Our customers cut thin parts by plasma and thick parts by flame on two machines, and handle every plate twice.
We want one gantry CNC cutter that does both, over a plate lying on the customer's own bed.

1. Volume: 200 machines a year. Works cost: at most €16,000, with one length of track a side.
2. Mild steel up to 15 mm by plasma and up to 60 mm by flame. Contours within 1 mm on a 1 m square.
3. Plates are up to 3,000 mm wide. Either process must reach the full width.
4. Plate length is the customer's choice, so the track must extend on site. No piece of track may exceed 2.4 m. One length a side must give 450 mm of working travel for the acceptance test.
5. The bed cannot carry or guide the machine. Plate tops lie 220 to 340 mm above the floor.
6. Rapid travel: at least 7 m/min on both axes.
7. Overall width: at most 5.2 m, to fit a standard bay. Mass: at most 1,200 kg with one length of track.
8. Site supplies: 220 V single-phase, 380 V three-phase, air at 6.2 bar, oxygen up to 12 bar and propane up to 1 bar. Gas unions to EN 560: G1/4 right-hand for oxygen, G3/8 left-hand for propane.
9. Expect spatter and scale dust. Heat from the plate can warm the structure 40 °C above the floor.
10. The plasma torch must find the plate's surface by itself, and survive a knock from a tipped-up part from any side.
11. Emergency stops at the controls, 0.6 to 1.7 m above the floor, must stop drives, arc and gas.
12. We are a general machine builder with sawing, turning, milling up to portal size, sheet metal, welding, painting and assembly. Outside suppliers offer castings, forgings, extrusions, gears, heat treatment, plating, plastics, springs and standard drives.

---

**What the numbers ask**

I allow 900 kg for the moving part. Reaching rapid speed at 0.5 m/s² takes 900 × 0.5 = 450 N, plus rolling drag. An average wheel carries 900 × 9.81 / 4 = 2,200 N; I take 3,000 N for uneven loading.

The torches will stand 199 mm apart across the machine. For both to cover 3,000 mm, the carriage needs 3,199 mm. I give it 3,380 mm between buffers and 3,360 mm between limit switches, on a 4,000 mm gauge.

**Standing over a bed that carries nothing**

| Choice | Taken | Rejected, and why |
|---|---|---|
| Track | Rails on the floor | Rails on the bed: it cannot carry them |
| Running surface | Wheels on 24 kg/m rail, head milled | Ground linear guides: dearer per metre, exposed to spatter |
| Long drive | Both sides | One side: the far half's 225 N, at 4,000 mm, puts about 610 N on rollers 1,468 mm apart |
| Torches | One carriage, one lifter | Two carriages: a second rack drive and lifter to pay for |
| Beam | Closed 8 mm box | Open channel: about 1/900 of the torsional stiffness |
| Console | On the beam's end | On the floor: motor and sensor cables would also have to follow the gantry along the track |

Each rail is 2,086 mm long, exactly 332 rack pitches. Each rack ends in the middle of a tooth gap, so the next length continues the pitch. Holes at each end take fishplates to join the rails: two S235 bars 120 × 32 × 8 mm and two M14 bolts a joint, packed with each further length. Centred on holes 38 mm up, the bars end at 38 + 16 = 54 mm, just under the rack at 55 mm. A 150 mm wheel on 44 mm of flat head sees 0.418 × √(3,000 × 210,000 / (44 × 75)) ≈ 180 MPa, below even the yield point of C45, about 300 MPa.

**A 4 m beam that must not twist**

The torches hang in front of the beam, so torsion decides its form. A bent channel and a back plate make a box 200 × 300 mm. Its second moment of area is 99 × 10⁶ mm⁴. A 500 N carriage at mid-span bends it by 500 × 4,000³ / (48 × 210,000 × 99 × 10⁶) = 0.03 mm. Acting at the ram, 237 mm in front of the box's middle, it twists it by 500 × 237 × 4,000 / (4 × 81,000 × 104 × 10⁶) = 0.000014 rad, or 0.01 mm at the nozzle. Doubling the wall would add about 240 kg and break the mass limit.

Only the feet and narrow pads for guides and rack are milled, after welding and stress relief. The guides are twin-shaft roller rails. Ground profile rails would be stiffer, but the cost aim decides against 7.6 m of them.

**One rail guides, the other floats**

Warmed by 40 °C, the beam grows 4,000 × 12 × 10⁻⁶ × 40 = 1.9 mm. Close rollers on both rails would jam. The left truck's side rollers therefore run with 0.04 mm each side; the right truck may move 2 mm outward and 1 mm inward. Eccentrics set both from the same pieces. The left rollers' play alone allows 0.08 × 4,000 / 1,468 = 0.2 mm of skew at the far rail.

**Keeping pinions in mesh**

A 3.5 Nm running torque through a 10:1 reducer onto a 25 mm pitch radius gives 3.5 × 10 × 0.95 / 0.025 = 1,330 N a side.

Each long drive swings on a pin and is sprung into its rack, so it stays on the rack without backlash while the truck floats. The pin lies on the rack's pitch line, so thrust has hardly any lever to lift the pinion; tooth separation does that. At the float's worst end the spring gives 366 N. The mesh then holds 366 × 218 / 130 / tan 20° = 1,690 N of thrust, less about 70 N because the floated pin stands 2 mm off the pitch line. In a stall the motor can exceed that. A brass keeper behind the rail head then stops the pinion within 1.1 mm of the teeth's 4 mm.

The cross drive swings about its own pin too, but stop nuts bear its lighter spring until it gives way at 770 N of thrust, while a carriage of about 45 kg needs 45 × 0.5 = 23 N plus drag.

**Two torches at one plate**

The lifter has 200 mm of stroke. With the plasma torch clamped for cutting, its nozzle reaches from 181 to 381 mm above the floor, stop to stop. It touches the lowest plate and clears the highest by 41 mm. The raised flame tip then stands 54 mm higher. For flame work a knob winds that torch down by up to 139 mm.

A Tr16x4 screw drives the lift. A ball screw would run easier but needs a brake; this one should hold by friction, but barely: its thread rises 4 / (π × 14) = 0.09, and greased bronze rubs at about 0.1. Try it without current; if the torches sink, this motor needs a brake too.

The plasma torch sits in a sleeve that three springs press into a shallow cone. Touching the plate lifts the sleeve off a proximity switch, which finds the surface. A side knock tips it at about (45 + 13) × 44 / 235 = 11 N on the nozzle as clamped for cutting, any way round. The sleeve gives 6°, or 25 mm at the nozzle, and the switch drops out by 3°, or 12 mm. Stopping from rapid speed in the 12 mm left takes 0.133² / (2 × 0.012) = 0.7 m/s², so the controller must then brake harder than the 0.5 m/s² above.

**Materials and processes at 200 a year**

This volume pays for jigs, but hardly for press tools.

| Family | Material | Process |
|---|---|---|
| Rails | C45 | Rolled section, milled |
| Travel racks, pinions | C45 | Teeth cut; pinions hobbed and hardened |
| Wheels, axles | C45 | Turned, seats ground |
| Trucks, beam, drive brackets | S235 | Laser-cut, bent where needed, welded, then machined |
| Cabinet skin, hood, lifter cover | DC01 | Cut, folded, coated |
| Carriage plate, lifter plates, torch holders | 6061-T6 | Milled; round pieces turned |
| Lift columns, ram | Hardened shaft steel | Cut to length, ends machined |
| Flame torch, gas unions | Brass | Turned or milled, brazed |
| Rail scrapers | Tool steel O1 | Milled, hardened |

Welded plates are cut to final outline, but axle and reducer seats are bored after welding.

Bought in: motors, reducers, guides, bearings, cable chain, plasma source and torch, cutting tip, gas valves, flashback arrestors, controller, electrics and welding curtains.

**Order of assembly**

1. Lay the rails, the right one 0.5 mm further out than the gauge; bolt on racks and stops.
2. Weld and machine the trucks; fit wheels, rollers and drives; set them on the rails.
3. Slide ribs and cable conduits into the beam, close its back, mill it, bolt it to the trucks.
4. Fit guides, cross rack, gas pipes, carriage and cross drive.
5. Add lifter, chain, source and console.
6. Run hoses and cables; fit torches and covers, then the source's switch with its feed; test for leaks and try every stop.

**Check against the brief**

| Need | Verdict |
|---|---|
| €16,000 | Not costed; standard rail, roller guides and cut plate serve it; to be costed before release, with the supplies' cable chain, the valves at the cocks and the curtains |
| Plate thickness, 1 mm contours | To be tested |
| 3,000 mm by either process | Met: 3,161 mm common to both, between switches |
| Track extends on site, pieces under 2.4 m | Met: 2,086 mm; each further length brings its fishplates |
| 450 mm test travel | Met: 530 mm between sensors |
| Free-standing bed, plate at 220–340 mm | Met: rails on the floor, nozzle reaches 181–381 mm |
| 7 m/min | 8 m/min by design; to be tested |
| 5.2 m, 1,200 kg | Width 4.58 m, to be checked again with the supplies' cable chain; mass estimated at 1,000 kg, to be weighed |
| Supplies and unions | Voltages, pressures and unions met; carrying the supplies along the track missed; valves and arrestors to be leak-tested |
| Spatter, dust, 40 °C | Growth of 1.9 mm fits the 2 mm float, but would leave only 0.1 mm for laying the track. The right rail is therefore laid 0.5 mm further out, which leaves 1 − 0.5 = 0.5 mm inward and 2 + 0.5 − 1.9 = 0.6 mm outward; to be tested, as are the scrapers |
| Surface finding, knocks | To be tested |
| Stops | Heights met: about 0.9 and 1.1 m; gas missed: it stops only at the torch, and the hoses stay under pressure; function to be tested |

Trade-offs, and what must still change:

- The console's isolator does not part the plasma source's 380 V feed. Whoever turns the isolator off may take the source for dead, so that feed has its own lockable switch on the source's shelf, about 1 m above the floor, and a sign under the isolator points to it. Up to that switch the feed stays live until it is locked off at the shop's.
- Gas valves sit on the torch, so the hoses stay under pressure until the shop's cocks are shut. A burnt hose would feed a fire even after a stop, so each gas also needs a normally shut valve at its cock, dropped by the same stops. Still to be worked out are the valves' sizes for each gas's full flow, and the cable along the track that holds them open.
- The arc is unguarded; the operator wears a shade. Passers-by don't, so tinted welding curtains close off the bay. They are delivered with the machine, at a cost that grows with the track.
- A stop cuts motor current and there is no brake. At rapid speed the gantry carries ½ × 900 × 0.133² = 8 J, which drag or the buffers absorb: two, at about 4 × 707 / 30 = 94 N/mm each, give √(8,000 / 94) = 9 mm of their 30. How far it coasts before them must be measured; if it can catch someone, the drives need brakes.
- The flame torch has no breakaway, so a tipped-up part can bend it. That stays open: a sprung holder for it must be worked out.
- Supply cables and hoses trail from the shop to the moving gantry; nothing carries them along the track, and that need is missed. People can trip on them and wheels can cut them, so a cable chain beside the right rail, clear of the operator, must carry them, with the console's 220 V cord led to it through the beam. Its size, its trough, its arm on the gantry, the way it grows with the track and its cost are still to be worked out; 5.2 − 4.58 = 0.62 m of width is left for it. The model that follows has neither this chain nor the valves at the cocks, and both hold up its release. Fishplates and curtains aren't drawn yet either.
- The guide blocks' holes and the cutting tip's seat must be checked against bought samples before machining.

design.py (build123d, millimetres) builds the pieces and their assembly, and ends with product, the parts list, where each made piece names the folder of its shop programs. Its other words: bodies: what moves as one, the first standing still; joins: how the copies of a body hold; joints: a tree, each at 0 in the pose drawn; stops: copies that meet at the end of a range; loops: pins that close a linkage; couples: gears, screws, belts and cables; followers: pushed along until they touch; springs: their two ends; order: each copy with the way it comes from, and how far; show: about six seconds of the product at work; stands: false if it is held, hung or bolted down; mounted: what a wall, door or bench holds; yearly: how many are made in a year; spec: the ratings, loads, sizes and flows of such a product; drives: what moves each axis; tools: tool points with their payload; harnesses: wires and cables with their ends, holds and runs, cut to length. Part 1 of 9:

FILE: design.py
"""Gantry CNC plasma and flame cutter, 4 m gauge, on one length of track.

X runs along the beam from the left rail, Y along the rails from the trucks' middle, Z up from the floor.
Turned and bought pieces are built about their own axis, plates about the origin of their module.
"""

import math
from functools import cache

from build123d import *


UP, DOWN, LEFT, RIGHT, FRONT, BACK = (0, 0, 1), (0, 0, -1), (-1, 0, 0), (1, 0, 0), (0, -1, 0), (0, 1, 0)
CUT, BOTH, SIDES = Mode.SUBTRACT, (-1, 1), (RIGHT, BACK, LEFT, FRONT)
CLEAR = {3: 3.4, 4: 4.5, 5: 5.5, 6: 6.6, 8: 9, 10: 11, 12: 13.5}
COUNTERBORE, SUNK = {4: 8, 5: 10, 6: 11, 8: 15}, {4: 5, 5: 6, 6: 7, 8: 9}
WASHERS = {6: (6.4, 12, 1.6), 8: (8.4, 16, 1.6), 12: (13, 24, 2.5)}  # bore, outside, thickness
CLINCH_HOLE, CLINCH_HEAD, UNIT_FLANGE = {4: 5.4, 5: 6.4}, {4: 7.9, 5: 8.7}, 2
PITCH = {3: 0.5, 4: 0.7, 5: 0.8, 6: 1, 8: 1.25, 10: 1.5, 12: 1.75, 16: 2}
OXYGEN, FUEL, GAS_PITCH, GAS_BORE = (13.16, 17), (16.66, 20), 1.337, 4  # EN 560 unions, thread and nut's flats: G1/4 right-hand for oxygen, G3/8 left-hand for fuel
STUB_THREAD, STUB_RELIEF, CONE_RIM, CONE_DEPTH, CONE_ANGLE = 9, 3, 2, 4, 45  # a nipple seals in the stub's cone
UNION_NUT_Z, NIPPLE_COLLAR, NIPPLE_NECK, STUB_LENGTH = (-8, 6), (1, 3), 10, STUB_THREAD + STUB_RELIEF
LEAD_IN, NOSE_R = 0.5, 0.8
EARTH_SEAT, EARTH_THREAD, NIPPLE_THREAD = 1, 13, 5.5

# Racks and pinions, 20 degrees
MODULE, PINION_TEETH, BACKLASH = 2, 25, 0.08
TOOTH_PITCH, PINION_R = math.pi * MODULE, MODULE * PINION_TEETH / 2
RACK_FACE, RACK_HEIGHT = 20, 25
RACK_LINE = RACK_HEIGHT - MODULE
LONG_RACK_TEETH, CROSS_RACK_TEETH = 332, 200
LONG_RACK, CROSS_RACK = LONG_RACK_TEETH * TOOTH_PITCH, CROSS_RACK_TEETH * TOOTH_PITCH
LONG_RACK_HOLES, CROSS_RACK_HOLES, CROSS_RACK_EDGE = [s * y for s in BOTH for y in (104, 417, 625, 938)], (-560, -280, 0, 280, 560), 10
HUB_D, HUB_TOP, HUB_SCREW_Z, HUB_RECESS, KEYWAY_DEPTH = 40, -12, -28, 27, 2.8

# Travel drives: NEMA 34 stepper on a planetary square 90 reducer
NEMA34 = dict(side=86, length=114, holes=69.6, pilot=73, shaft=14, reach=32, flange=10)
NEMA23 = dict(side=57, length=76, holes=47.14, pilot=38.1, shaft=8, reach=21, flange=5)
MOTOR_CAP, FLAT = 18, 0.5
MOTOR_SOCKET, SOCKET_HEIGHT = (0, NEMA34["side"] / 2, 76), 12  # M12 power
REDUCER_SIDE, REDUCER_LENGTH, REDUCER_SPIGOT, REDUCER_FLANGE, REDUCER_RATIO = 90, 120, 80, 12, 10
OUTPUT_D, OUTPUT_LENGTH, KEY, MOTOR_KEY, MOUNT_T = 20, 48, 6, 5, 10
HUB_FLOOR, END_WASHER, END_THREAD = -OUTPUT_LENGTH - 0.5, 4, 16  # the hub overhangs the shaft, so that its washer clamps it
REDUCER_HOLES = [(a * 50 * math.sqrt(0.5), b * 50 * math.sqrt(0.5)) for a in BOTH for b in BOTH]

# Track: 24 kg/m rail with a milled head; further lengths butt on by the fishplate holes and add to the travel
GAUGE, RAIL_LENGTH, RAIL_Y = 4000, LONG_RACK, -30
RAIL_TOP, RAIL_HEAD, RAIL_FOOT, RAIL_WEB, RAIL_CHAMFER = 104, 46, 92, 11, 1
RAIL_FLANK = [(RAIL_FOOT / 2, 0), (RAIL_FOOT / 2, 7, 2), (RAIL_WEB / 2, 17, 5), (RAIL_WEB / 2, 78, 3), (RAIL_HEAD / 2, 82)]
LONG_RACK_Z, FISH_HOLE_D, FISH_HOLE_END, FISH_HOLE_Z = 65, 16, 30, 38  # fishplates 32 high and their M14 bolts pass under the rack
ANCHOR_PITCH, ANCHOR_NOTCH, ANCHOR_DEPTH = 1000, 14, 16
ANCHOR_SEAT, ANCHOR_SEAT_Z = 26, RAIL_FLANK[1][1]  # spot face for the washer; the rails are levelled on shims, and the right one is laid 0.5 further out than drawn
ANCHORS = [(s * (RAIL_FOOT / 2 - ANCHOR_DEPTH + ANCHOR_NOTCH / 2), k * ANCHOR_PITCH) for s in BOTH for k in (-1, 0, 1)]
RAIL_RACK_HOLES = [(RAIL_WEB / 2, y, LONG_RACK_Z) for y in LONG_RACK_HOLES]
LONG_TRAVEL = 580
LONG_RANGE = [RAIL_Y - LONG_TRAVEL / 2, RAIL_Y + LONG_TRAVEL / 2]
TRACK_BUFFER, BEAM_BUFFER, BUFFER_STUD = (30, 30, 8), (20, 15, 6), 10  # diameter, length and thread

# Trucks, about the middle of their rail; the window and the rack are on the -X side
TRUCK_HALF, TRUCK_END, TRUCK_BOTTOM, TRUCK_TOP, TRUCK_WALL = 100, 772, 120, 435, 8
TRUCK_IN = TRUCK_HALF - TRUCK_WALL
PEDESTAL_FOOT, PEDESTAL_NECK, PEDESTAL_TOP, PLATE_BEND = 425, 315, 776, 12
CAP_HALF, CAP_END, CAP_TOP = 110, 330, 788
WINDOW, WINDOW_TOP = 185, 430
WINDOW_HOLES = [(-TRUCK_HALF, s * 205, z) for s in BOTH for z in (172, 450)]
FLOOR_TOP, FRAME_Y, COVER_T, WELD_CHAMFER = 132, 762, 3, 4
FRAME_RIM, WHEEL_SLOT = (18, 28), (60, 132)
BULKHEAD_HOLE, MOTOR_TIES, SENSOR_TIE = (0, WINDOW, 540), [(-105, 470), (-120, 600)], (-40, 660)
COVER_HOLES = [(s * 83, TRUCK_END + COVER_T, z) for s in BOTH for z in (139, 416)]
WHEEL_D, WHEEL_WIDTH, WHEEL_Y = 150, 50, 620  # wheel size
AXLE_Z, AXLE_FLANGE_D, AXLE_FLANGE_T, AXLE_CAP_D, AXLE_CAP_T = RAIL_TOP + WHEEL_D / 2, 68, 6, 56, 7
AXLE_LENGTH, AXLE_COLLAR_D, AXLE_COLLAR_Z, AXLE_THREAD, STUB_D, STUB_FLATS, STUB_Z = 2 * TRUCK_HALF - 0.5, 31, 3, 16, 16, 13, (10, 22)
SPACER_BORE, SPACER_D, SPACER_PLAY, AXLE_CENTRE, PIN_CENTRE = 25.2, 32, 0.3, 10, 5
B6205, B6001 = (25, 52, 15, 33.6), (12, 28, 8, 17.1)  # sealed both sides: bore, outside, width, inner ring
SHAFT_SEAT, WHEEL_SEAT = B6205[0] - 0.01, B6205[1] - 0.024  # seats 6205: g6 for the standing ring, N7 for the turning one
RELIEF_WIDTH, RELIEF_RAMP, RELIEF_DEPTH = 2.5, 1.1, 0.3  # undercut DIN 509 E 0.8 x 0.3
ROLLER_GAP, ROLLER_Y, ROLLER_Z, ROLLER_THROW, ROLLER_WASHER, ROLLER_HOLE, ROLLER_FLATS = 0.04, 734, 87, 2, 5, 12.5, 32  # eccentric
FLOAT_TURNS = (30, 90)  # setting of the right truck's outer and inner eccentrics
ROLLER_X = RAIL_HEAD / 2 + B6205[1] / 2 + ROLLER_GAP
SCRAPER_HALF, SCRAPER_EDGE, SCRAPER_LAND, SCRAPER_BEVEL = 44, RAIL_TOP + 0.3, 3, 30
SCRAPER_BLADE, SCRAPER_EAR, SCRAPER_ROOT = RAIL_HEAD / 2 + 3, TRUCK_BOTTOM - 8, 1
SCRAPER_HOLES = [(s * 34, (FRAME_Y + TRUCK_END) / 2, SCRAPER_EAR) for s in BOTH]
STRIKER_X, STRIKER_T, STRIKER_WIDTH, STRIKER_Z, STRIKER_HOLES_Z = 71, 25, 35, (20, 196), (140, 180)
DOG_Y, DOG_Z, DOG_BAR, DOG_LENGTH, DOG_HOLES = WINDOW + LONG_TRAVEL / 2 + TRACK_BUFFER[1], 37, (80, 30), 60, (12, 42)
LIMIT_X, LIMIT_Y, LIMIT_Z, LIMIT_D, LIMIT_LENGTH, SENSOR_TAIL = 62, 240, 55, 18, 92, 4  # it sees the dog 25 before the buffer

# Sprung drive bracket; its pivot lies on the rack's pitch line, so thrust doesn't lift the pinion out
PIVOT_X, PIVOT_Y, PIVOT_Z, PIVOT_D = -RAIL_WEB / 2 - RACK_LINE, -130, (136, 242), 20
LUG_T, LUG_HALF, LUG_Z, PIVOT_BAR, PIVOT_BORE = 12, 22, (122, 245), (40, 90), 23
PIN_HEAD_D, PIN_HEAD_T, PIN_END, CLIP_GROOVE_D, CLIP_GROOVE, CIRCLIP_T = 28, 5, 6, 19, (0.6, 1.9), 1.2  # groove DIN 471
PIN_D, PIN_SCREW = PIVOT_D - 0.04, 12  # set screws hold the pin in the lugs, so that the bushes do the turning
PIVOT_NIPPLE, PIVOT_EARTHS = (-PIVOT_BAR[0] / 2, 0, sum(PIVOT_Z) / 2), [(0, -36, LUG_Z[1] + LUG_T), (0, 45, PIVOT_Z[1])]
DRIVE_X, DRIVE_Z = PIVOT_X - PINION_R, 118
BRACKET_X, BRACKET_Y, BRACKET_T, BRACKET_TOP, BRACKET_HEEL, BRACKET_RIDGE, BRACKET_BEND = (-106, -1), (-58, 66), 6, 257, 196, 18, 8
MESH_Y, MESH_Z, MESH_SPRING, MESH_SEAT = 88, 150, 60, 4
MESH_COIL = dict(wire=3.5, outer=24, active_coils=9, free_length=82)  # 434 N as fitted; 366 N on the floated truck, which holds the mesh to 1690 N of thrust
MESH_X, POST_X, POST_D, POST_THREAD = BRACKET_X[1] - BRACKET_T, BRACKET_X[1] + 9, 25, 25
SLEEVE_BORE, SLEEVE_D, SLEEVE_FLANGE, MESH_HOLE, MESH_EAR = 10.5, 15, 28, 13, 18
MESH_GAP, MESH_BOLT, MESH_NUT = 2, 120, (10, 16, 5)  # to free the truck the keeper comes off and the bolt is backed off 29, which leaves it 12 of thread
MESH_SWING, MESH_KEEPER_D, MESH_KEEPER_LENGTH, KEEPER_EAR = 0.5, 25, 20, (16, 25)  # the keeper hooks behind the rail's head: wherever the truck floats, a stall lifts the pinion 1.1 of the teeth's 4
MESH_LIFT = -PIVOT_Y * math.sin(math.radians(MESH_SWING))
MESH_KEEPER_AT = (round(RAIL_HEAD / 2 + MESH_LIFT + MESH_KEEPER_D / 2, 2), 0, DRIVE_Z - MOUNT_T)

# Beam, about its middle
BEAM_HALF, BEAM_FRONT, BEAM_BACK, BEAM_BOTTOM, BEAM_TOP, BEAM_WALL = 2099, -268, -68, 800, 1100, 8
DIAPHRAGM_X, DIAPHRAGM_T, DIAPHRAGM_SNIPE, BEAM_END_T = (-1900, -1140, -380, 380, 1140, 1900), 6, 20, (12, 6)
GUSSET_LENGTH, GUSSET_HEIGHT, GUSSET_NOSE, GUSSET_T = 330, 170, 15, 8
CONDUIT_D, CONDUIT_WALL, CONDUIT_X, CONDUIT_AT = 60, 2, (260, 1910), (-140, 945)
FOOT_BOLTS = [(s * 52, y, BEAM_BOTTOM) for s in BOTH for y in (-300, 0, 300)]
FOOT_DOWELS, DOWEL_D, GUSSET_X = [(0, s * 300, BEAM_BOTTOM) for s in BOTH], 10, 85
FOOT_CABLE_Y, CABLE_HOLE = -165, 50
HAND_HOLES, HAND_HOLE, HAND_LAP, HAND_COVER_T = [(k * GAUGE / 2, BEAM_BACK, 905) for k in (-1, 0, 1)], (100, 130), 18, 2  # at the looms' three forks
HAND_SCREWS = [(a * (HAND_HOLE[0] + HAND_LAP) / 2, b * (HAND_HOLE[1] + HAND_LAP) / 2) for a in BOTH for b in BOTH]
EYE_HOLES, EYE_BOSS_D, EYE_BOSS_T = [(s * 1000, -150, BEAM_TOP) for s in BOTH], 40, 20  # M16 for eye bolts over the centre of mass
GUIDE_Z, GUIDE_WIDTH, GUIDE_HEIGHT, GUIDE_PITCH, GUIDE_SCREWS, GUIDE_PAD = (826, 1064), 38, 16, 50, 76, 6  # twin-shaft roller guide, type LGD12
GUIDE_SHAFT, GUIDE_FOOT = 12, 30
GUIDE_HALF, GUIDE_Y = GUIDE_PITCH * GUIDE_SCREWS / 2, BEAM_FRONT - GUIDE_PAD
GUIDE_PAD_WIDTH, RACK_PAD_WIDTH, DATUM_WIDTH, DATUM_HEIGHT = 40, 25, 5, 2
GUIDE_HOLES = [GUIDE_PITCH * (i + 0.5) - GUIDE_HALF for i in range(GUIDE_SCREWS)]
BLOCK_LENGTH, BLOCK_WIDTH, BLOCK_TOP, BLOCK_X, BLOCK_SUNK, BLOCK_THREAD = 76, 80, 26, 42, 9, 12
BLOCK_HOLES, BLOCK_NIPPLE = [(a * 18, b * 26) for a in BOTH for b in BOTH], (BLOCK_LENGTH / 2, 0, 20.5)
CROSS_RACK_Y, RACK_PAD = -226, 6
CROSS_RACK_Z = BEAM_TOP + RACK_PAD + RACK_FACE / 2
BEAM_RACK_HOLES = [(k * CROSS_RACK + x, CROSS_RACK_Y + CROSS_RACK_EDGE) for k in (-1, 0, 1) for x in CROSS_RACK_HOLES]
CARRIAGE_X, CROSS_TRAVEL = 1025, 3380
CROSS_RANGE = [GAUGE / 2 + s * CROSS_TRAVEL / 2 - CARRIAGE_X for s in BOTH]
FINGER_X, FINGER_Y, FINGER_HALF, FINGER_T, FINGER_GAP, FINGER_HOLES = 45, -116, 15, 20, 4, (-7, 7)
STOP_X = [FINGER_X + s * (CROSS_TRAVEL / 2 + FINGER_HALF + BEAM_BUFFER[1]) for s in BOTH]
STOP_SIDE, STOP_HEIGHT, STOP_HOLES = 40, 25, [(28, s * 11) for s in BOTH]
SWITCH_X, SWITCH_Z, SWITCH_DEPTH, SWITCH_LEAN, SWITCH_HOLES = 1802, 862, 25, 40, [(-62, 0), (-26, 0)]  # they trip at 20 degrees, 10 before the buffers
SWITCH_END, SWITCH_GLAND, GROMMET_D, GROMMET_HOLES = -70, (-90, 0, 14), 12, [(s * 1940, BEAM_FRONT, SWITCH_Z) for s in BOTH]
PIPE_X, PIPE_Y, PIPE_Z, PIPE_D, PIPE_LENGTH, PIPE_PITCH, PIPE_FLATS = 1835, -108, 1133, 14, 275, 26, 19
PIPE_LANES, PIPE_NUTS = (-PIPE_PITCH, 0, PIPE_PITCH), ((34, 48), (PIPE_LENGTH - STUB_LENGTH - 14, PIPE_LENGTH - STUB_LENGTH))  # preheat oxygen, cutting oxygen, fuel
PIPE_WALL, PIPE_SOCKET, PIPE_CLAMP, BRAZE_GAP = 2, 10, 20, 0.1
SADDLE_X, SADDLE_CAP, SADDLE_HOLES = (PIPE_X + PIPE_NUTS[0][1] + 10, PIPE_X + PIPE_NUTS[1][0] - 10), 12, [(0, s * PIPE_PITCH / 2) for s in BOTH]
SADDLE_LENGTH, SADDLE_HALF, CLAMP_GAP = 36, PIPE_PITCH + 12, 1

# Cable chain behind the beam, in the machine's frame
CHAIN_PITCH, CHAIN_LINKS, CHAIN_FOLD, CHAIN_R, CHAIN_HALF, CHAIN_CHEEK, CHAIN_PIN = 80, 27, 40, 34, 50, 6, 26
CHAIN_FIXED, CHAIN_END, CHAIN_RISE, TIE_BAR_Z = (1842, 1041), (855, 1303), 5, 8 - CHAIN_R
CHAIN_MOVING = (CHAIN_END[0] - CHAIN_PITCH * math.cos(math.radians(CHAIN_RISE)), CHAIN_END[1] - CHAIN_PITCH * math.sin(math.radians(CHAIN_RISE)))
CHAIN_ANCHOR_HOLES, CHAIN_FLANGE = [(60, s * 22) for s in BOTH], 5
TROUGH_LENGTH, TROUGH_HALF, TROUGH_DEPTH, TROUGH_T, TROUGH_X = 2000, 60, 24, 2, (950, 2950)
TROUGH_Z = CHAIN_FIXED[1] - CHAIN_R
BACK_HOLES = [(100, BEAM_BACK, TROUGH_Z + 45), (150, BEAM_BACK, 885)]  # cables to the chain, and to divider and source
BEAM_TIE_X = (345, 645, 945)
BEAM_EARTHS = [((-BEAM_HALF - BEAM_END_T[0], -92, 895), LEFT), ((1360, BEAM_BACK, 885), BACK)]
TROUGH_ARMS, TROUGH_ANGLE, TROUGH_ANGLE_T, TROUGH_HOLE_Y, TROUGH_TIE_X = (-750, 0, 750), 40, 5, 20, (3640, 3150, 2500)

# Plasma source on its shelf
SOURCE_AT, SOURCE_LENGTH, SOURCE_HALF, SOURCE_HEIGHT, SOURCE_KNEE, SOURCE_RAKE = (3445, 215, 1000), 475, 145, 452, 322, 28
SOURCE_FLOOR, BEZEL_DEPTH, GRILLE_Y, GRILLE_HALF, GRILLE_Z, GRILLE_DEPTH, SLAT_PITCH = 12, 14, 63, 53, (128, 288), 12, 10
FASCIA_T, SOURCE_KNOB, SOURCE_DISPLAY, SOURCE_ROCKER = 1.5, (40, 50), (-60, 97), (105, 50)
SOURCE_SCREW_X, SOURCE_SCREW_Z = (80, 390, 445), 423
SOURCE_FEET = [(x, s * 110) for x in (110, 365) for s in BOTH]
SOURCE_SOCKETS = [(-8, y, 65) for y in (-85, 0, 85)]  # torch (air, electrode and pilot arc in one connector), control and work
SOURCE_INLET = (SOURCE_LENGTH + 24, 85, 226)  # cord grip of the 380 V feed
FEED_SWITCH_AT, FEED_SWITCH_SIZE, FEED_SWITCH_FLANGE = (SOURCE_LENGTH, -15, -24), (100, 110, 110), (130, 32)  # on the shelf's lip
FEED_SWITCH_HOLES = [(a * 58, b * 10) for a in BOTH for b in BOTH]
FEED_GRIPS = [(75, 35, 50), (-20, 80, 84)]  # ends of its cord grips, for the shop's feed and for the cable to the source
SHELF_T, SHELF_LIP, SHELF_ARMS, SHELF_TUBE, SHELF_TUBE_WALL = 4, 40, (55, 420), 50, 4
DIVIDER_AT, DIVIDER_SIZE, DIVIDER_HOLES = (1200, BEAM_BACK, 885), (168, 135, 50), [(a * 91, b * 44.5) for a in BOTH for b in BOTH]

# Carriage, about its middle
PLATE_HALF, PLATE_BACK, PLATE_FRONT, PLATE_Z = 80, GUIDE_Y - BLOCK_TOP, -320, (768, 1343)
CROSS_DRIVE_Y, CROSS_DRIVE_Z = CROSS_RACK_Y + RACK_LINE + PINION_R, 1188
CARRIAGE_BLOCK_HOLES = [(s * BLOCK_X + a, PLATE_FRONT, z + b) for z in GUIDE_Z for s in BOTH for a, b in BLOCK_HOLES]
MOUNT_HOLES = [(s * 40, PLATE_FRONT, z) for s in BOTH for z in (1205, 1245)]
HOOD_T, HOOD_BOTTOM, HOOD_TOP, HOOD_BACK, HOOD_HEEL, HOOD_KNEE = 2, CROSS_DRIVE_Z - MOUNT_T, 1348, 55, -88, 1282
HOOD_HALF, HOOD_WINDOW = PLATE_HALF + HOOD_T, NEMA34["side"] / 2 + 3
HOOD_HOLES, HOOD_CHAIN_HOLES = [(-310, 1206), (-310, 1311)], [(s * 22, CHAIN_END[1]) for s in BOTH]
CUP_AT, CUP_BORE, GALLERY_D = (-PLATE_HALF, -310, 1108), 3, 5  # a turn of the cup's cap presses grease through a gallery and a pipe onto the cross rack
GREASE_PIPE_AT, GREASE_PIPE_D, GREASE_PIPE_WALL, GREASE_PIPE_BEND = (-32, PLATE_BACK, CUP_AT[2]), 4, 0.5, 10
GREASE_PIPE_SOCKET, GREASE_PIPE_NECK, GREASE_PIPE_RISE, GREASE_PIPE_GAP = (4.1, 6), 20, 40, 2
MOUNT_ANGLE, MOUNT_WALL, MOUNT_SKIM, MOUNT_HALF, MOUNT_BORE = (200, 100), 15, 1, 75, 60
SWING_PIN, SWING_BORE, SWING_BUSH_LENGTH, SWING_FLANGE, SWING_PLAY = (16, 120), 18, 17, (24, 1.5), 0.5
MOUNT_Z = (HOOD_BOTTOM - SWING_FLANGE[1] - MOUNT_WALL, HOOD_BOTTOM - SWING_FLANGE[1])
STAY_Z, STAY_T, STAY_KNEE = MOUNT_Z[0] + MOUNT_ANGLE[1], 10, CROSS_DRIVE_Y - 57
STAY_HOLES = [(22 * k, PLATE_BACK + (MOUNT_WALL - MOUNT_SKIM) / 2) for k in (-3, -1, 1, 3)]
SWING_Y, SWING_HALF, SWING_BAR, SWING_TOP = (CROSS_DRIVE_Y - 52, CROSS_DRIVE_Y + 48), 77, (30, 40), STAY_Z - SWING_FLANGE[1] - SWING_PLAY
SWING_X, SWING_LUG_Y, SWING_LUG_T, SWING_SPRING_Z = 62, CROSS_DRIVE_Y - 64, 10, CROSS_DRIVE_Z + 28
SWING_PIVOT = (SWING_X, CROSS_RACK_Y + RACK_LINE)  # the cross drive swings into mesh about a point of the rack's pitch line
CROSS_COIL = dict(wire=2.5, outer=21, active_coils=9, free_length=80)  # 140 N as fitted, borne by the stop nuts; the pinion gives way to the rack at 280 N, or 770 N of thrust
CROSS_SWING = round(math.degrees(MESH_GAP / (2 * SWING_X + SLEEVE_D / 2)), 2)
TIE_MOUNTS, TIE_MOUNT_HEIGHT = [(-38, 0, 0), (69, -110, -90), (68, -294, -75)], 8  # place and heading of the hoses on the hood
TIE_SADDLE_HOLES, TIE_SADDLE_T = [(s * 15, 0) for s in BOTH], 2
CARRIAGE_EARTH, EARTH_TIE = (PLATE_HALF, -310, 1150), (HOOD_HALF, -280, 1240)

# Lifter
LIFTER_HALF, LIFTER_BACK, LIFTER_FRONT, LIFTER_CHAMFER, LIFTER_Z, SHEET = 68, -332, -450, 35, (767, 1281), 1.5
LIFTER_HOLES = [(s * 59, LIFTER_BACK, z) for s in BOTH for z in (826, 1135)]
LIFTER_COVER_Z, LIFTER_EDGE_Y, LID_T = (797, 1029, 1267), -326, 3
LID_HOLES, LID_GLAND, SENSOR_GLAND = [(s * 45, LIFTER_EDGE_Y) for s in BOTH], (12, -415), (-20, -415)
LIFT_RANGE, LIFT_LEAD, LIFT_BUFFER = [-190, 10], 4, 15
FOOT_Z, SLIDE_HEIGHT, SLIDE_HALF, SLIDE_NOSE, SLIDE_NOTCH, SLIDE_GAP = (767, 787), 70, 61, 22, (25, 16), 4
SLIDE_Z = FOOT_Z[1] + LIFT_BUFFER - LIFT_RANGE[0]
SLIDE_TOP = SLIDE_Z + SLIDE_HEIGHT
HEAD_Z, SEAT_Z = (1087, 1111), (1160, 1170)
BEARING_Z, BEARING_LIP, LIFT_SPACER = HEAD_Z[1] - 2 * B6001[2], 25, 8
BEARING_CAP_HALF, BEARING_CAP_T, BEARING_CAP_HOLES = 23, 4, [(a * 16, b * 16) for a in BOTH for b in BOTH]
SHELF_HOLES = [(s * 58, PLATE_FRONT, sum(z) / 2) for z in (FOOT_Z, HEAD_Z, SEAT_Z) for s in BOTH]
COLUMN_D, BUSH_D, COLUMNS, SCREW_Y = 16, 28, [(s * 42, -372) for s in BOTH], -362
NUT_HOLES, NUT_FLANGE, NUT_FLANGE_D, NUT_D = [(a * 12.5, b * 12.5) for a in BOTH for b in BOTH], 8, 44, 26
BUSH_SEAT = BUSH_D + 0.025  # bush seat LM16, with room for retaining compound
RAM_D, RAM_Y, RAM_Z, RAM_BUSH_D, RAM_BUSH_LENGTH = 30, -405, (621, 1042), 36, 40
RAM_HOLES = [(s * 8, RAM_Y) for s in BOTH]
RAM_DOWELS, RAM_DOWEL, RAM_DOWEL_DEPTH = [(0, RAM_Y + s * 9) for s in BOTH], (6, 24), 12  # they key the ram to the slide and the bar
NUT_NIPPLE = (0, -NUT_FLANGE_D / 2, NUT_FLANGE / 2)
GREASE_REACH, GREASE_PORT, GREASE_PORT_D = 50, (0, LIFTER_FRONT, SLIDE_TOP + NUT_FLANGE / 2), 20  # the nipple stands behind the port 10 under the top of the stroke
BOOT_Z, BOOT_D, BOOT_FOLDS, FOLD_DEPTH, BOOT_WALL, CUFF_WALL, CUFF_LENGTH = 655, 76, 12, 14, 1.5, 4, 22
CUFF_D, TOP_CUFF_D, CLIP_WIDTH, COLLAR_T, COLLAR_D = RAM_D + 2 * CUFF_WALL, RAM_BUSH_D + 2 * CUFF_WALL, 9, 16, 45
COUPLING_Z, COUPLING_D, COUPLING_SCREWS = HEAD_Z[1] + 20, 25, (6, 24)
LIFT_SENSORS, SENSOR_HOLES, SENSOR_FOOT = [(s * 44, LIFTER_BACK, z) for s, z in zip(BOTH, (807, 1067))], (-10, 10), 12
LEAD_HOLES, LEAD_HOLE_D = [(x, y - 9) for x, y, _ in LIFT_SENSORS], 9

# Torch carrier
BAR_Z, BAR_HALF, FLAME_AT, PLASMA_AT = (606, 626), 25, (-59, -510), (140, -565)
FLAME_HOLES, PLASMA_HOLES, FLAME_TONGUE = [(s * 10, 49 + s * 9) for s in BOTH], [(s * 10, RAM_Y - PLASMA_AT[1] + s * 13) for s in BOTH], 70
TORCH_D, TIP_Z, PLASMA_LENGTH = 32, 421, 364

# Flame torch, about its axis
BARREL_Z, BARREL_BORE, HOLDER_Z, FLAME_RANGE = (510, 755), 28, (540, 620), [-135, 4]
VENT_D, VENT_Z = 2, 735
TIP_LENGTH, SEAT_DEPTH, SEAT_R, THROAT_R = 76, 16, 8.5, 4  # three-cone propane tip, type PNM
SEAT_MOUTH = TIP_Z + TIP_LENGTH - SEAT_DEPTH
SEAT_GROOVES, HEAD_MOUTH = (SEAT_MOUTH + 11, SEAT_MOUTH + 4.5), SEAT_MOUTH - 15
SEAT_TAPER = math.tan(math.radians(15))
SEAT_TOP_R, SEAT_THROAT = SEAT_R - SEAT_DEPTH * SEAT_TAPER, (THROAT_R, SEAT_MOUTH + (SEAT_R - THROAT_R) / SEAT_TAPER)
GAS_TUBES, GAS_TUBE_D, SPIGOT = (-7.5, 0, 10), 5, 8  # preheat oxygen, cutting oxygen, fuel
VALVE_TURN, VALVE_Z, VALVE_TOP, NEEDLE_PITCH, NEEDLE_DEPTH, NEEDLE_THREAD = 20, 770, 795, 0.75, 28, (7, 14)
VALVE_ARM, VALVE_HUB, NEEDLE_RING_Z, NEEDLE_GROOVE = 11, 17, 17, (7.6, 2)
VALVES = [(LEFT, 18), (FRONT, 8), (RIGHT, 18)]  # the way each needle points, and its seat from the axis
INLETS = [(way[0] * (seat + 6), way[1] * (seat + 6)) for way, seat in VALVES]
NEEDLE_MOUTH, SEAL_LEAD_ANGLE = (12.5, 6), 60  # the O-ring passes the keeper's hole untouched, and enters its bore by a cone
SEAL_LEAD = LEAD_IN / math.tan(math.radians(SEAL_LEAD_ANGLE / 2))
NEEDLE_NECK_D, NEEDLE_NECK, KEEPER_Z, KEEPER_D = 5.6, (19.5, 27), 24, 3  # a screw's tip stands in the neck and keeps the needle in
KEEPERS = [(tuple(Vector(way) * (seat + KEEPER_Z) + Vector(side) * VALVE_ARM + Vector(0, 0, VALVE_Z)), side) for (way, seat), side in zip(VALVES, (BACK, RIGHT, BACK))]
NEEDLE_RANGE = [-360, 360 * ((KEEPER_Z - KEEPER_D / 2 - NEEDLE_NECK[0]) / NEEDLE_PITCH - 1)]
FITTING_LENGTH, TAIL_LENGTH, BRANCH_REACH, BRANCH_Z = 60, 34, 36, 36
STUB_COLLAR, STUB_SPIGOT_D = 5, 10
GAS_HOSE, PILOT_HOSE = (6.3, 12), (4, 9)  # bore and outside
SOLENOID_CORE, SOLENOID_PLUG, ARRESTOR_D, FERRULE_WALL = (10, 0, 28), (27, 0, 68), 21, 1
TORCH_RACK_X, TORCH_RACK_Z, TORCH_RACK_TEETH, TORCH_RACK_HEIGHT, KNOB_TEETH, KNOB_Z = 15.4, 646, 54, 6, 18, 576
KNOB_X = TORCH_RACK_X + TORCH_RACK_HEIGHT - 1 + KNOB_TEETH / 2
HOLDER_HALF, HOLDER_BACK, HOLDER_RIGHT, TONGUE_Z, LOCK_Z = 22, 28, 46, BAR_Z[0] - 20, 560
HOLDER_BORE, TORCH_RACK_WIDTH, RACK_SLOT, RACK_SLOT_END, PINION_ROOM = TORCH_D + 0.05, 8, 8.1, 22, 21
FRICTION_WASHER, DISC_SPRING, DISC_FITTED = (PINION_ROOM + 0.2, 32, 1.5), (8.2, 16, 0.4, 0.9), 0.55  # 150 N make the knob drag with 700 N mm, against 400 from the torch's weight
SPINDLE_D, JOURNAL_D, SPINDLE_END, SPINDLE_FLAT, KNOB_FACE, KNOB_HUB, KNOB_D, KNOB_GRIP = 10, 8, 38, 26, 12, 13, 40, (HOLDER_HALF + FRICTION_WASHER[2], HOLDER_HALF + 20.5)
DISC_SEAT, SPINDLE_TAIL, SPINDLE_THREAD = -HOLDER_BACK - WASHERS[8][2], -HOLDER_BACK - 13, 11
TIP_THREAD, TIP_PITCH, TIP_THREAD_LENGTH, TIP_COLLAR, TIP_NUT_FLATS, TIP_NUT_Z = 22, 1.5, 11, SEAT_MOUTH - 5, 24, (446, HEAD_MOUTH - 4)
TIP_NOSE_D, TIP_TAPER, TIP_D, TIP_COLLAR_D, TIP_NUT_BORE = 11, 14, 15, 19, 15.5
TIP_BORE, TIP_FLANGE, TIP_RECESS, CORE_NOSE_D, CORE_STEM_D, SPLINES, SPLINE_SIZE = 11.5, 2, 1.5, 8, 7, 8, (1.3, 1.2)
GROOVE_DS, GROOVE_WIDTH, FEED_DS, PREHEAT_D, PREHEAT_RING, JET_D, JET_LENGTH = (16, 21), 3, (2.5, 3.5, 2.5), 1.5, 4.4, 1.6, 12
NEEDLE_SEAT, NEEDLE_SEAL, NEEDLE_KNOB_D, NEEDLE_KNOB = 3, 10, 22, (30, 40)
PILOT_X, PILOT_D, PILOT_BAR_Z, PILOT_KNEE, PILOT_TOP, PILOT_LEAN, PILOT_REACH, SPARK_X = 112, 12, (522, 536), 492, 595, 55, 62, 58
PILOT_CLAMP_X, PILOT_CLAMP_HALF, PILOT_ARM_X, PILOT_ARM_HALF, SPARK_D = (-24, 30), 22, (45, PILOT_X + 38), 15, 10
BURNER_D, BURNER_LENGTH, BURNER_BORE, BURNER_STEP = 24, 22, 14, 6
MIXER_D, MIXER_TOP, PILOT_JET, PILOT_JET_Z, AIR_HOLE_D, AIR_HOLE_Z = 16, 579, 0.4, (574, 576), 5, 570  # the jet passes 1.8 kW with the cock wide open
COCK_STEM, COCK_STEM_D, COCK_STEM_Z = 15, 10, 36
PILOT_EARTH = (84, 0, PILOT_BAR_Z[1])  # the spark's return
PILOT_WALL, PILOT_BEND, COCK_LENGTH, SPARK_TOP = 1.5, 3 * PILOT_D, 74, 36
PILOT_BORE = PILOT_D - 2 * PILOT_WALL
SPARK_FOOT, SPARK_WIRE, SPARK_BEND, SPARK_POINT, SPARK_CLEAR = -40, 2, 3, (2.5, 1.5), 6  # the point's place from the burner's axis and mouth
COIL_SIZE, COIL_HOLES, COIL_FLANGE, COIL_TOWER = (56, 36, 26), [(s * 34, 0) for s in BOTH], 80, (14, 32, 14)
STAND_T, STAND_FOOT, STAND_TAB, STAND_TIE_Z = 3, (120, 146), (12, 780), 770
COIL_AT, STAND_HOLES = (150, PILOT_ARM_HALF + STAND_T, 700), [(x, PILOT_ARM_HALF, sum(PILOT_BAR_Z) / 2) for x in (126, 140)]

# Breakaway holder, about the plasma torch's axis: three springs hold the sleeve in a shallow cone. It rises when the nozzle
# touches the plate and tips over its rim, any way, at 14 N on the nozzle; either takes it off the sensor
RING_D, RING_Z, RING_BORE, FLOAT_D, FLOAT_SEAT_D, FLOAT_TOP, FLOAT_WALL = 116, 581, 41, 88, 112, 661, 6
RING_T = BAR_Z[0] - RING_Z
FLOAT_LIFT, FLOAT_TILT, FLOAT_CONE, FLOAT_PLAY = 10, 6, 20, 0.1
FLOAT_POSTS = [(30 * math.cos(math.radians(a)), 30 * math.sin(math.radians(a))) for a in (30, 150, 270)]
FLOAT_SCREWS = [(51 * math.cos(math.radians(a)), 51 * math.sin(math.radians(a))) for a in (90, 210, 330)]
FLOAT_SENSOR_Y, FLOAT_SENSOR_LENGTH, FLOAT_SENSOR_GAP = 27, 30, 1.2  # it drops out after 0.8 of lift, or 3 degrees at most
SENSOR_POCKET_D, SENSOR_POCKET_Z = 24, BAR_Z[0] - 6  # the free zone round the sensor's face, three times its diameter across
FLOAT_WELL_D, FLOAT_HOLE, FLOAT_POST_DS, FLOAT_POST_HEAD, FLOAT_SPRING = 22, 9, (4.2, 6.2, 10.6, 13), 2, 28
FLOAT_FLOOR = BAR_Z[0] + FLOAT_WALL
FLOAT_COIL = dict(wire=1, outer=13, active_coils=6, free_length=43)  # 15 N as fitted
FLOAT_GRIP_Z, FLOAT_GRIP_SCREW, PLASMA_HEAD = 640, 30, (35, 14)
PLASMA_RANGE = [FLOAT_TOP + PLASMA_HEAD[1] - TIP_Z - PLASMA_LENGTH, 0]
PLASMA_WORKING = -50

# Console, about its middle
CONSOLE_X, CONSOLE_HALF, CONSOLE_FRONT, CONSOLE_BACK, CONSOLE_BOTTOM, CONSOLE_TOP = -281, 170, -235, 85, 770, 1418
CONSOLE_FLOOR_T, ARM_END_T, BEARER_WIDTH, BEARER_T = 3, 3, 20, 6
CONSOLE_IN, CONSOLE_FLOOR = CONSOLE_HALF - SHEET, CONSOLE_BOTTOM + CONSOLE_FLOOR_T
DESK_KNEE, DESK_FRONT, DESK_LIP = 943, -364, 828
DESK_SLOPE = math.degrees(math.atan2(DESK_KNEE - DESK_LIP, CONSOLE_FRONT - DESK_FRONT))
DESK = Pos(0, CONSOLE_FRONT, DESK_KNEE) * Rot(DESK_SLOPE, 0, 0)
DESK_PLATE_HALF, DESK_PLATE_V, DESK_OPENING_HALF, DESK_OPENING_V = 166, (-170, -4), 150, (-153, -22)
DESK_SCREWS, DESK_KEY, DESK_STOP, DESK_EARTH = [(0, -12), (0, -163)], (-128, -44), (-128, -119), (-60, -130, 0)
DESK_TOGGLES, HEIGHT_UNIT, HEIGHT_BODY = [(119, -50), (119, -90), (119, -133), (82, -133)], (0, -66), (132, 72)
HEIGHT_STUDS = [(a * 73, b * 30) for a in BOTH for b in BOTH]
BUTTON_HOLE, BUTTON_NECK, BUTTON_DEPTH, BUTTON_HEIGHT, CONTACT_SIZE = 22.5, 22, 12, 12, (30, 38, 44)  # 22 mm device
TOGGLE_HOLE, TOGGLE_DEPTH, DOOR_SWITCH_DEPTH, HEIGHT_DEPTH, HEIGHT_BEZEL = 12.2, 26, 28, 42, 2.5
PANEL_Z, PANEL_SIZE, PANEL_T, PANEL_BODY = 1184, (318, 432), 8, (280, 392)
PANEL_STUDS, PANEL_SCREWS = ([(s * 149, k * pitch) for s in BOTH for k in (-1, 0, 1)] for pitch in (190, 206))
SCREEN_SIZE, SCREEN_V, KEY_PITCH = (222, 178), 85, 17.5
PANEL_STOP, PANEL_START, PANEL_HALTS, PANEL_SOCKETS = (110, -84), (20, -117), [(53, -117), (110, -149)], [(25, -166), (66, -166)]
LOUVRE_Y, LOUVRE_Z, LOUVRE_SIZE = -110, [1285 - 21 * i for i in range(14)], (64, 12, 5)
FILTER_HOLES, FILTER_SIZE, FILTER_LID = [(-61, 942), (-61, 997)], (50, 44, 27), 3
LOUVRE_MAT, LOUVRE_MAT_Z = (80, 296, 6), 1152
ARM_Y, ARM_ROOT_Z, ARM_TIP_X, ARM_TIP_Z, ARM_T, ARM_PLATE = (-313, -193), 575, -161, 712, 4, 8
ARM_ROOT_X, ARM_BOLTS = -TRUCK_HALF - ARM_PLATE - CONSOLE_X, [(y, z) for y in (-285, -221) for z in (610, 730)]
FLOOR_BOLTS = [(x, y) for x in (-110, 110) for y in (-290, -262)]
BEAM_END_BOLTS, BEAM_END_CABLE = [(y, z) for y in (-205, -100) for z in (850, 1050)], (-120, 950)
DOOR_HALF, DOOR_Z, DOOR_DEPTH, DOOR_GAP, OPENING_HALF, OPENING_Z = 159, (782, 1406), 12, 2, 140, (800, 1388)
JAMB_MARGIN, JAMB_T, JAMB_HEIGHT, GASKET_WIDTH, GASKET_T = 8, 4, 8, 10, 6.4
JAMB_X, SILL_Z = OPENING_HALF + JAMB_MARGIN, (OPENING_Z[0] - JAMB_MARGIN, OPENING_Z[1] + JAMB_MARGIN)
HINGE_D, HINGE_Z, DOOR_SWING = 12, (880, 1308), 180
HINGE_X, HINGE_Y, DOOR_Y = -DOOR_HALF - HINGE_D / 2, CONSOLE_BACK + HINGE_D / 2, CONSOLE_BACK + DOOR_GAP + DOOR_DEPTH
LOCK_AT, LOCK_GRIP, CAM_T = (118, 1094), DOOR_Y - CONSOLE_BACK + SHEET, 3
FAN_AT, FAN_HOLES = (0, 900), [(a * 35.75, b * 35.75) for a in BOTH for b in BOTH]
FAN_GUARD_T, FAN_MAT = 6, (63, 63, 4.5)  # the fan blows in through the mat, so that air leaves by every gap
ISOLATOR_AT, MAINS_GLAND, TRANSFORMER_AT, TRANSFORMER_HUB = (35, 1330), (140, 30), (0, -10), 48
ISOLATOR_SIGN_AT, ISOLATOR_SIGN = (35, 1275), (70, 40, 1)  # points to the plasma source's own switch
BACKPLATE_Y, BACKPLATE_HALF, BACKPLATE_Z, BACKPLATE_T, BEARER_Z = -138, 135, (840, 1386), 4, (852, 1378)
BACKPLATE_HOLES = [(s * 126, z) for s in BOTH for z in BEARER_Z]
DRIVER_Z = 1295
DRIVERS, DRIVER_SIZE = [(x, DRIVER_Z) for x in (-90, -28, 34)], (52, 151, 97)
LIFT_DRIVER, LIFT_DRIVER_SIZE = (90, DRIVER_Z), (34, 118, 76)
DIN_Z, DUCT_Z, DUCT_GAPS, STRIP_HOLES = 1120, (1200, 1040), (-100, -60, -20, 20, 80), (-118, 118)
BOARD_AT, BOARD_SIZE, BOARD_T, BOARD_HOLES = (0, 956), (160, 100), 1.6, [(a * 75, b * 45) for a in (-1, 0, 1) for b in BOTH]
STANDOFF, STANDOFF_HOLE = 10, 4.2
SCREEN_SADDLES = [(118, BEAM_END_CABLE[1]), (112, 918)]  # the cables' screens are bared here and strapped to the earthed backplate
EARTH_AT, EARTH_SIZE, EARTH_HOLES, EARTH_WAYS = (0, 890), (120, 10, 8), (-52, 52), [9 * (k - 4.5) for k in range(10)]
DUCT_HALF, DUCT_HEIGHT, STRIP_HALF, POWER_LAYER, SIGNAL_LAYER = 12.5, 50, 125, 14, 30
FLOOR_EARTH, DOOR_EARTH, EARTH_BOSS, DOOR_SWITCH = (-140, -40, CONSOLE_FLOOR), (-70, DOOR_Y - SHEET, 1040), 15, (105, 816)
DIN_SIZES = {  # place on the rail; width, height, depth and terminals a row
    "Breaker": (-93, (36, 82, 74, 2)),
    "Contactor": (-51, (45, 78, 90, 5)),
    "Safety relay": (-16, (22.5, 98, 118, 4)),
    "Control supply": (18, (40, 90, 105, 5)),
    "Fuse block": (49, (18, 60, 58, 3)),
    "Terminal strip": (85, (54, 48, 48, 9)),
    "Control fuses": (118.5, (12, 60, 58, 2)),
}
END_CLAMP_X, END_CLAMP_WIDTH, SUPPLY_SHOULDER, TERMINAL_TIER = (-114, 127.5), 6, (33, 52), 8
WIRE_ENTRY, SOCKET_DEPTH, PANEL_PLUG_W = 0.58, 6, -30  # wires enter a device at this share of its depth
PANEL_PLUGS = {"io": (-40, 54), "steps": (50, 40), "power": (105, 32)}  # under the controller: place and width

# Where the modules stand
RAILS = [Pos(0, RAIL_Y, 0), Pos(GAUGE, RAIL_Y, 0) * Rot(0, 0, 180)]
TRUCKS = [Pos(0, 0, 0), Pos(GAUGE, 0, 0) * Rot(0, 0, 180)]
TRUCK_ENDS = [truck * Rot(0, 0, turn) for truck in TRUCKS for turn in (0, 180)]
BEAM, CARRIAGE, CONSOLE, SOURCE = Pos(GAUGE / 2, 0, 0), Pos(CARRIAGE_X, 0, 0), Pos(CONSOLE_X, 0, 0), Pos(*SOURCE_AT)
FLAME, PLASMA = CARRIAGE * Pos(*FLAME_AT), CARRIAGE * Pos(*PLASMA_AT)


# ---------------------------------------------------------------- features


def at(point, way=UP):
    """A place whose Z axis points the given way; its X axis stays the machine's X where it can."""
    return Location(Plane(point, x_dir=BACK if way[0] else RIGHT, z_dir=way))


def about(half, middle=0):
    return middle - half, middle + half


def level(places, z):
    return [(p[0], p[1], z) for p in places]


def square(pitch):
    return [(a * pitch / 2, b * pitch / 2) for a in BOTH for b in BOTH]


def shifted(places, by):
    return [tuple(a + b for a, b in zip(place, by)) for place in places]


def outline(corners, plane=Plane.XY):
    """A sketch through corners (u, v), or (u, v, radius) where they are rounded."""
    with BuildSketch(plane) as sketch:
        Polygon(*[c[:2] for c in corners], align=None)
        for u, v, radius in (c for c in corners if len(c) == 3):
            fillet(sketch.vertices().sort_by_distance((u, v, 0))[0], radius)
    return sketch.sketch


def prism(axis, span, corners, mode=Mode.ADD):
    """Extrudes an outline over a span of X (corners y, z), Y (x, z) or Z (x, y)."""
    plane, way = {"X": (Plane.YZ.offset(span[0]), RIGHT), "Y": (Plane.XZ.offset(-span[0]), BACK), "Z": (Plane.XY.offset(span[0]), UP)}[axis]
    extrude(outline(corners, plane), span[1] - span[0], dir=way, mode=mode)


def mirrored(half):
    """Completes an outline that is symmetric about u = 0."""
    return half + [(-c[0], *c[1:]) for c in reversed(half)]


def bent(path, t, radius):
    """The section of a sheet bent along a path, the metal lying to its left."""
    ways = [(Vector(b) - Vector(a)).normalized() for a, b in zip(path, path[1:])]
    near, far = [], []
    for point, before, after in zip(path, ways[:1] + ways, ways + ways[-1:]):
        step = Vector(UP).cross(before + after) * (t / (1 + before.dot(after)))
        turn = before.cross(after).Z
        radii = ((), ()) if abs(turn) < 1e-9 else ((radius + t,), (radius,)) if turn > 0 else ((radius,), (radius + t,))
        near.append((*point, *radii[0]))
        far.append((point[0] + step.X, point[1] + step.Y, *radii[1]))
    return near + far[::-1]


def angle_section(corner, legs, wall):
    """An angle whose legs run from its corner by (u, v)."""
    (u, v), (wall_u, wall_v) = legs, (math.copysign(wall, leg) for leg in legs)
    return shifted([(0, 0), (u, 0), (u, wall_v), (wall_u, wall_v), (wall_u, v), (0, v)], corner)


def rounded(us, vs, radius):
    return [(us[0], vs[0], radius), (us[1], vs[0], radius), (us[1], vs[1], radius), (us[0], vs[1], radius)]


def block(xs, ys, zs, mode=Mode.ADD):
    with Locations((min(xs), min(ys), min(zs))):
        Box(*(abs(b - a) for a, b in (xs, ys, zs)), align=Align.MIN, mode=mode)


def rods(d, starts, way, length, mode=Mode.ADD):
    with Locations(*[at(start, way) for start in starts]):
        Cylinder(d / 2, length, align=(Align.CENTER, Align.CENTER, Align.MIN), mode=mode)


def drill(d, starts, way, depth):
    rods(d, starts, way, depth, CUT)


def tap_drill(size, pitch=None):
    return math.floor(10 * (size - (pitch or PITCH[size])) + 0.55) / 10


def tapped(size, starts, way, depth, pitch=None):
    """A blind thread; its core hole runs three pitches further."""
    drill(tap_drill(size, pitch), starts, way, depth + 3 * (pitch or PITCH[size]))
    drill(size, starts, way, depth)


def bore(d, starts, way, depth):
    """A seat with a lead-in at its mouth."""
    drill(d, starts, way, depth)
    with Locations(*[at(start, way) for start in starts]):
        Cone(d / 2 + LEAD_IN, d / 2 - LEAD_IN, 2 * LEAD_IN, align=(Align.CENTER, Align.CENTER, Align.MIN), mode=CUT)


def counterbore(size, starts, way, depth, sunk=None):
    drill(CLEAR[size], starts, way, depth)
    drill(COUNTERBORE[size], starts, way, sunk or SUNK[size])


def countersink(size, starts, way, depth):
    """For ISO 10642 heads."""
    drill(CLEAR[size], starts, way, depth)
    with Locations(*[at(start, way) for start in starts]):
        Cone(1.12 * size, size / 2, 0.62 * size, align=(Align.CENTER, Align.CENTER, Align.MIN), mode=CUT)


def disc(d, zs, mode=Mode.ADD):
    rods(d, [(0, 0, zs[0])], UP, zs[1] - zs[0], mode)


def turned(profile, mode=Mode.ADD):
    """Revolves corners (r, z) about Z."""
    revolve(outline(profile, Plane.XZ), Axis.Z, mode=mode)


def centre_hole(d, z):
    """For the tailstock, 60 degrees, in a shaft's lower end."""
    turned([(0, z), (d / 2, z), (0, z + d / 2 / math.tan(math.radians(30)))], CUT)


def hexagon(flats, zs, mode=Mode.ADD):
    r = flats / math.sqrt(3)
    prism("Z", zs, [(r * math.cos(k * math.pi / 3), r * math.sin(k * math.pi / 3)) for k in range(6)], mode)

def gear_outline(module, teeth):
    """Involute teeth, the first one pointing along X."""
    pitch, pressure = module * teeth / 2, math.radians(20)
    base, root, tip = pitch * math.cos(pressure), pitch - 1.25 * module, pitch + module
    radii = [base + (tip - base) * (k / 5) ** 1.5 for k in range(6)]

    def half_angle(r):
        roll = math.acos(min(base / r, 1))
        return (math.pi * module / 2 - BACKLASH) / (2 * pitch) + math.tan(pressure) - pressure - math.tan(roll) + roll

    def polar(r, angle):
        return r * math.cos(angle), r * math.sin(angle)

    step, foot = 2 * math.pi / teeth, half_angle(base)
    with BuildLine(mode=Mode.PRIVATE) as tooth:
        for s in BOTH:
            Line(polar(root, s * foot), polar(base, s * foot))
            Spline(*[polar(r, s * half_angle(r)) for r in radii])
        ThreePointArc(*[polar(tip, s * half_angle(tip)) for s in (-1, 0, 1)])
        ThreePointArc(*[polar(root, a) for a in (foot, step / 2, step - foot)])
    return Face(Wire([edge.rotate(Axis.Z, 360 * k / teeth) for k in range(teeth) for edge in tooth.edges()]))


def rack_outline(module, teeth, height):
    """A rack along v with its back on u = 0; both ends lie in the middle of a gap."""
    pitch, lean, root = math.pi * module, math.tan(math.radians(20)), height - 2.25 * module
    top, foot, half = pitch / 4 - module * lean, pitch / 4 + 1.25 * module * lean, teeth * pitch / 2
    tooth = [(root, -foot), (height, -top), (height, top), (root, foot)]
    return [(0, -half), (root, -half), *[(u, v + (k + 0.5) * pitch - half) for k in range(teeth) for u, v in tooth], (root, half), (0, half)]


# ---------------------------------------------------------------- standard parts


def shank(d, length):
    turned([(0, 0), (0, -length), (0.4 * d, -length), (d / 2, 0.1 * d - length), (d / 2, 0)])


@cache
def make_cap_screw(d, length):
    head, socket = {3: (5.5, 2.5), 4: (7, 3), 5: (8.5, 4), 6: (10, 5), 8: (13, 6)}[d]
    with BuildPart() as screw:
        disc(head, (0, d))
        hexagon(socket, (0.45 * d, d), CUT)
        shank(d, length)
    return screw.part


@cache
def make_button_screw(d, length):
    head, high, socket = {3: (5.7, 1.65, 2), 4: (7.6, 2.2, 2.5), 5: (9.5, 2.75, 3), 6: (10.5, 3.3, 4)}[d]
    with BuildPart() as screw:
        turned([(0, 0), (head / 2, 0), (head / 2, 0.2 * high), (0.4 * head, 0.65 * high), (0.24 * head, high), (0, high)])
        hexagon(socket, (0.4 * high, high), CUT)
        shank(d, length)
    return screw.part


def screw_heads(d, starts, way):
    """The heads of a bought unit's own screws."""
    add([at(start, way) * make_button_screw(d, 1) for start in starts])


def make_countersunk_screw(d, length):
    with BuildPart() as screw:
        turned([(0, 0), (0, -0.62 * d), (d / 2, -0.62 * d), (1.12 * d, 0)])
        shank(d, length)
        hexagon(0.625 * d, (-0.45 * d, 0), CUT)
    return screw.part


@cache
def make_hex_bolt(d, length):
    flats, high = {6: (10, 4), 8: (13, 5.3), 10: (16, 6.4), 12: (18, 7.5)}[d]
    with BuildPart() as bolt:
        hexagon(flats, (0, high))
        shank(d, length)
    return bolt.part


@cache
def make_set_screw(d, length):
    with BuildPart() as screw:
        shank(d, length)
        hexagon(d / 2, (-0.45 * d, 0), CUT)
    return screw.part


def make_thumb_screw(length):
    with BuildPart() as screw:
        turned([(0, 0), (6, 0), (6, 10), (12, 10), (12, 15), (0, 15)])
        shank(6, length)
    return screw.part


def make_nut(d, flats, high):
    with BuildPart() as nut:
        hexagon(flats, (0, high))
        disc(d, (0, high), CUT)
    return nut.part


def make_ring(bore, outside, length):
    """Washers, spacers, bushes, tubes, collars and coil springs."""
    with BuildPart() as ring:
        disc(outside, (0, length))
        disc(bore, (0, length), CUT)
    return ring.part


def make_bent_tube(corners, d, wall, radius):
    with BuildPart() as tube:
        with BuildLine():
            FilletPolyline(*corners, radius=radius)
        with BuildSketch(Plane(corners[0], z_dir=Vector(corners[1]) - Vector(corners[0]))):
            Circle(d / 2)
            Circle(d / 2 - wall, mode=CUT)
        sweep()
    return tube.part


def make_pin(d, length):
    with BuildPart() as pin:
        disc(d, (0, length))
        chamfer(pin.edges().filter_by(GeomType.CIRCLE), 0.6)
    return pin.part


def make_flanged_bush(bore, outside, length, flange, t):
    with BuildPart() as bush:
        turned([(bore / 2, t), (bore / 2, -length), (outside / 2, -length), (outside / 2, 0), (flange / 2, 0), (flange / 2, t)])
    return bush.part


@cache
def make_clinch_nut(d):
    return make_flanged_bush(d, CLINCH_HOLE[d], 0.9, CLINCH_HEAD[d], 2)


def make_circlip():
    zs = (0, CIRCLIP_T)
    with BuildPart() as clip:  # DIN 471 for a 20 shaft
        disc(24, zs)
        prism("Z", zs, rounded((9, 14), about(6), 2))
        disc(CLIP_GROOVE_D, zs, CUT)
        block((0, 14), about(1), zs, CUT)
        drill(2, [(11.5, s * 3.5, 0) for s in BOTH], UP, CIRCLIP_T)
    return clip.part


def make_toothed_washer():
    """As its bolt flattens it."""
    with BuildPart() as washer:
        add(make_ring(6.4, 11, EARTH_SEAT))
        with PolarLocations(5.5, 12):
            Box(2.4, 0.8, 4 * EARTH_SEAT, mode=CUT)
    return washer.part
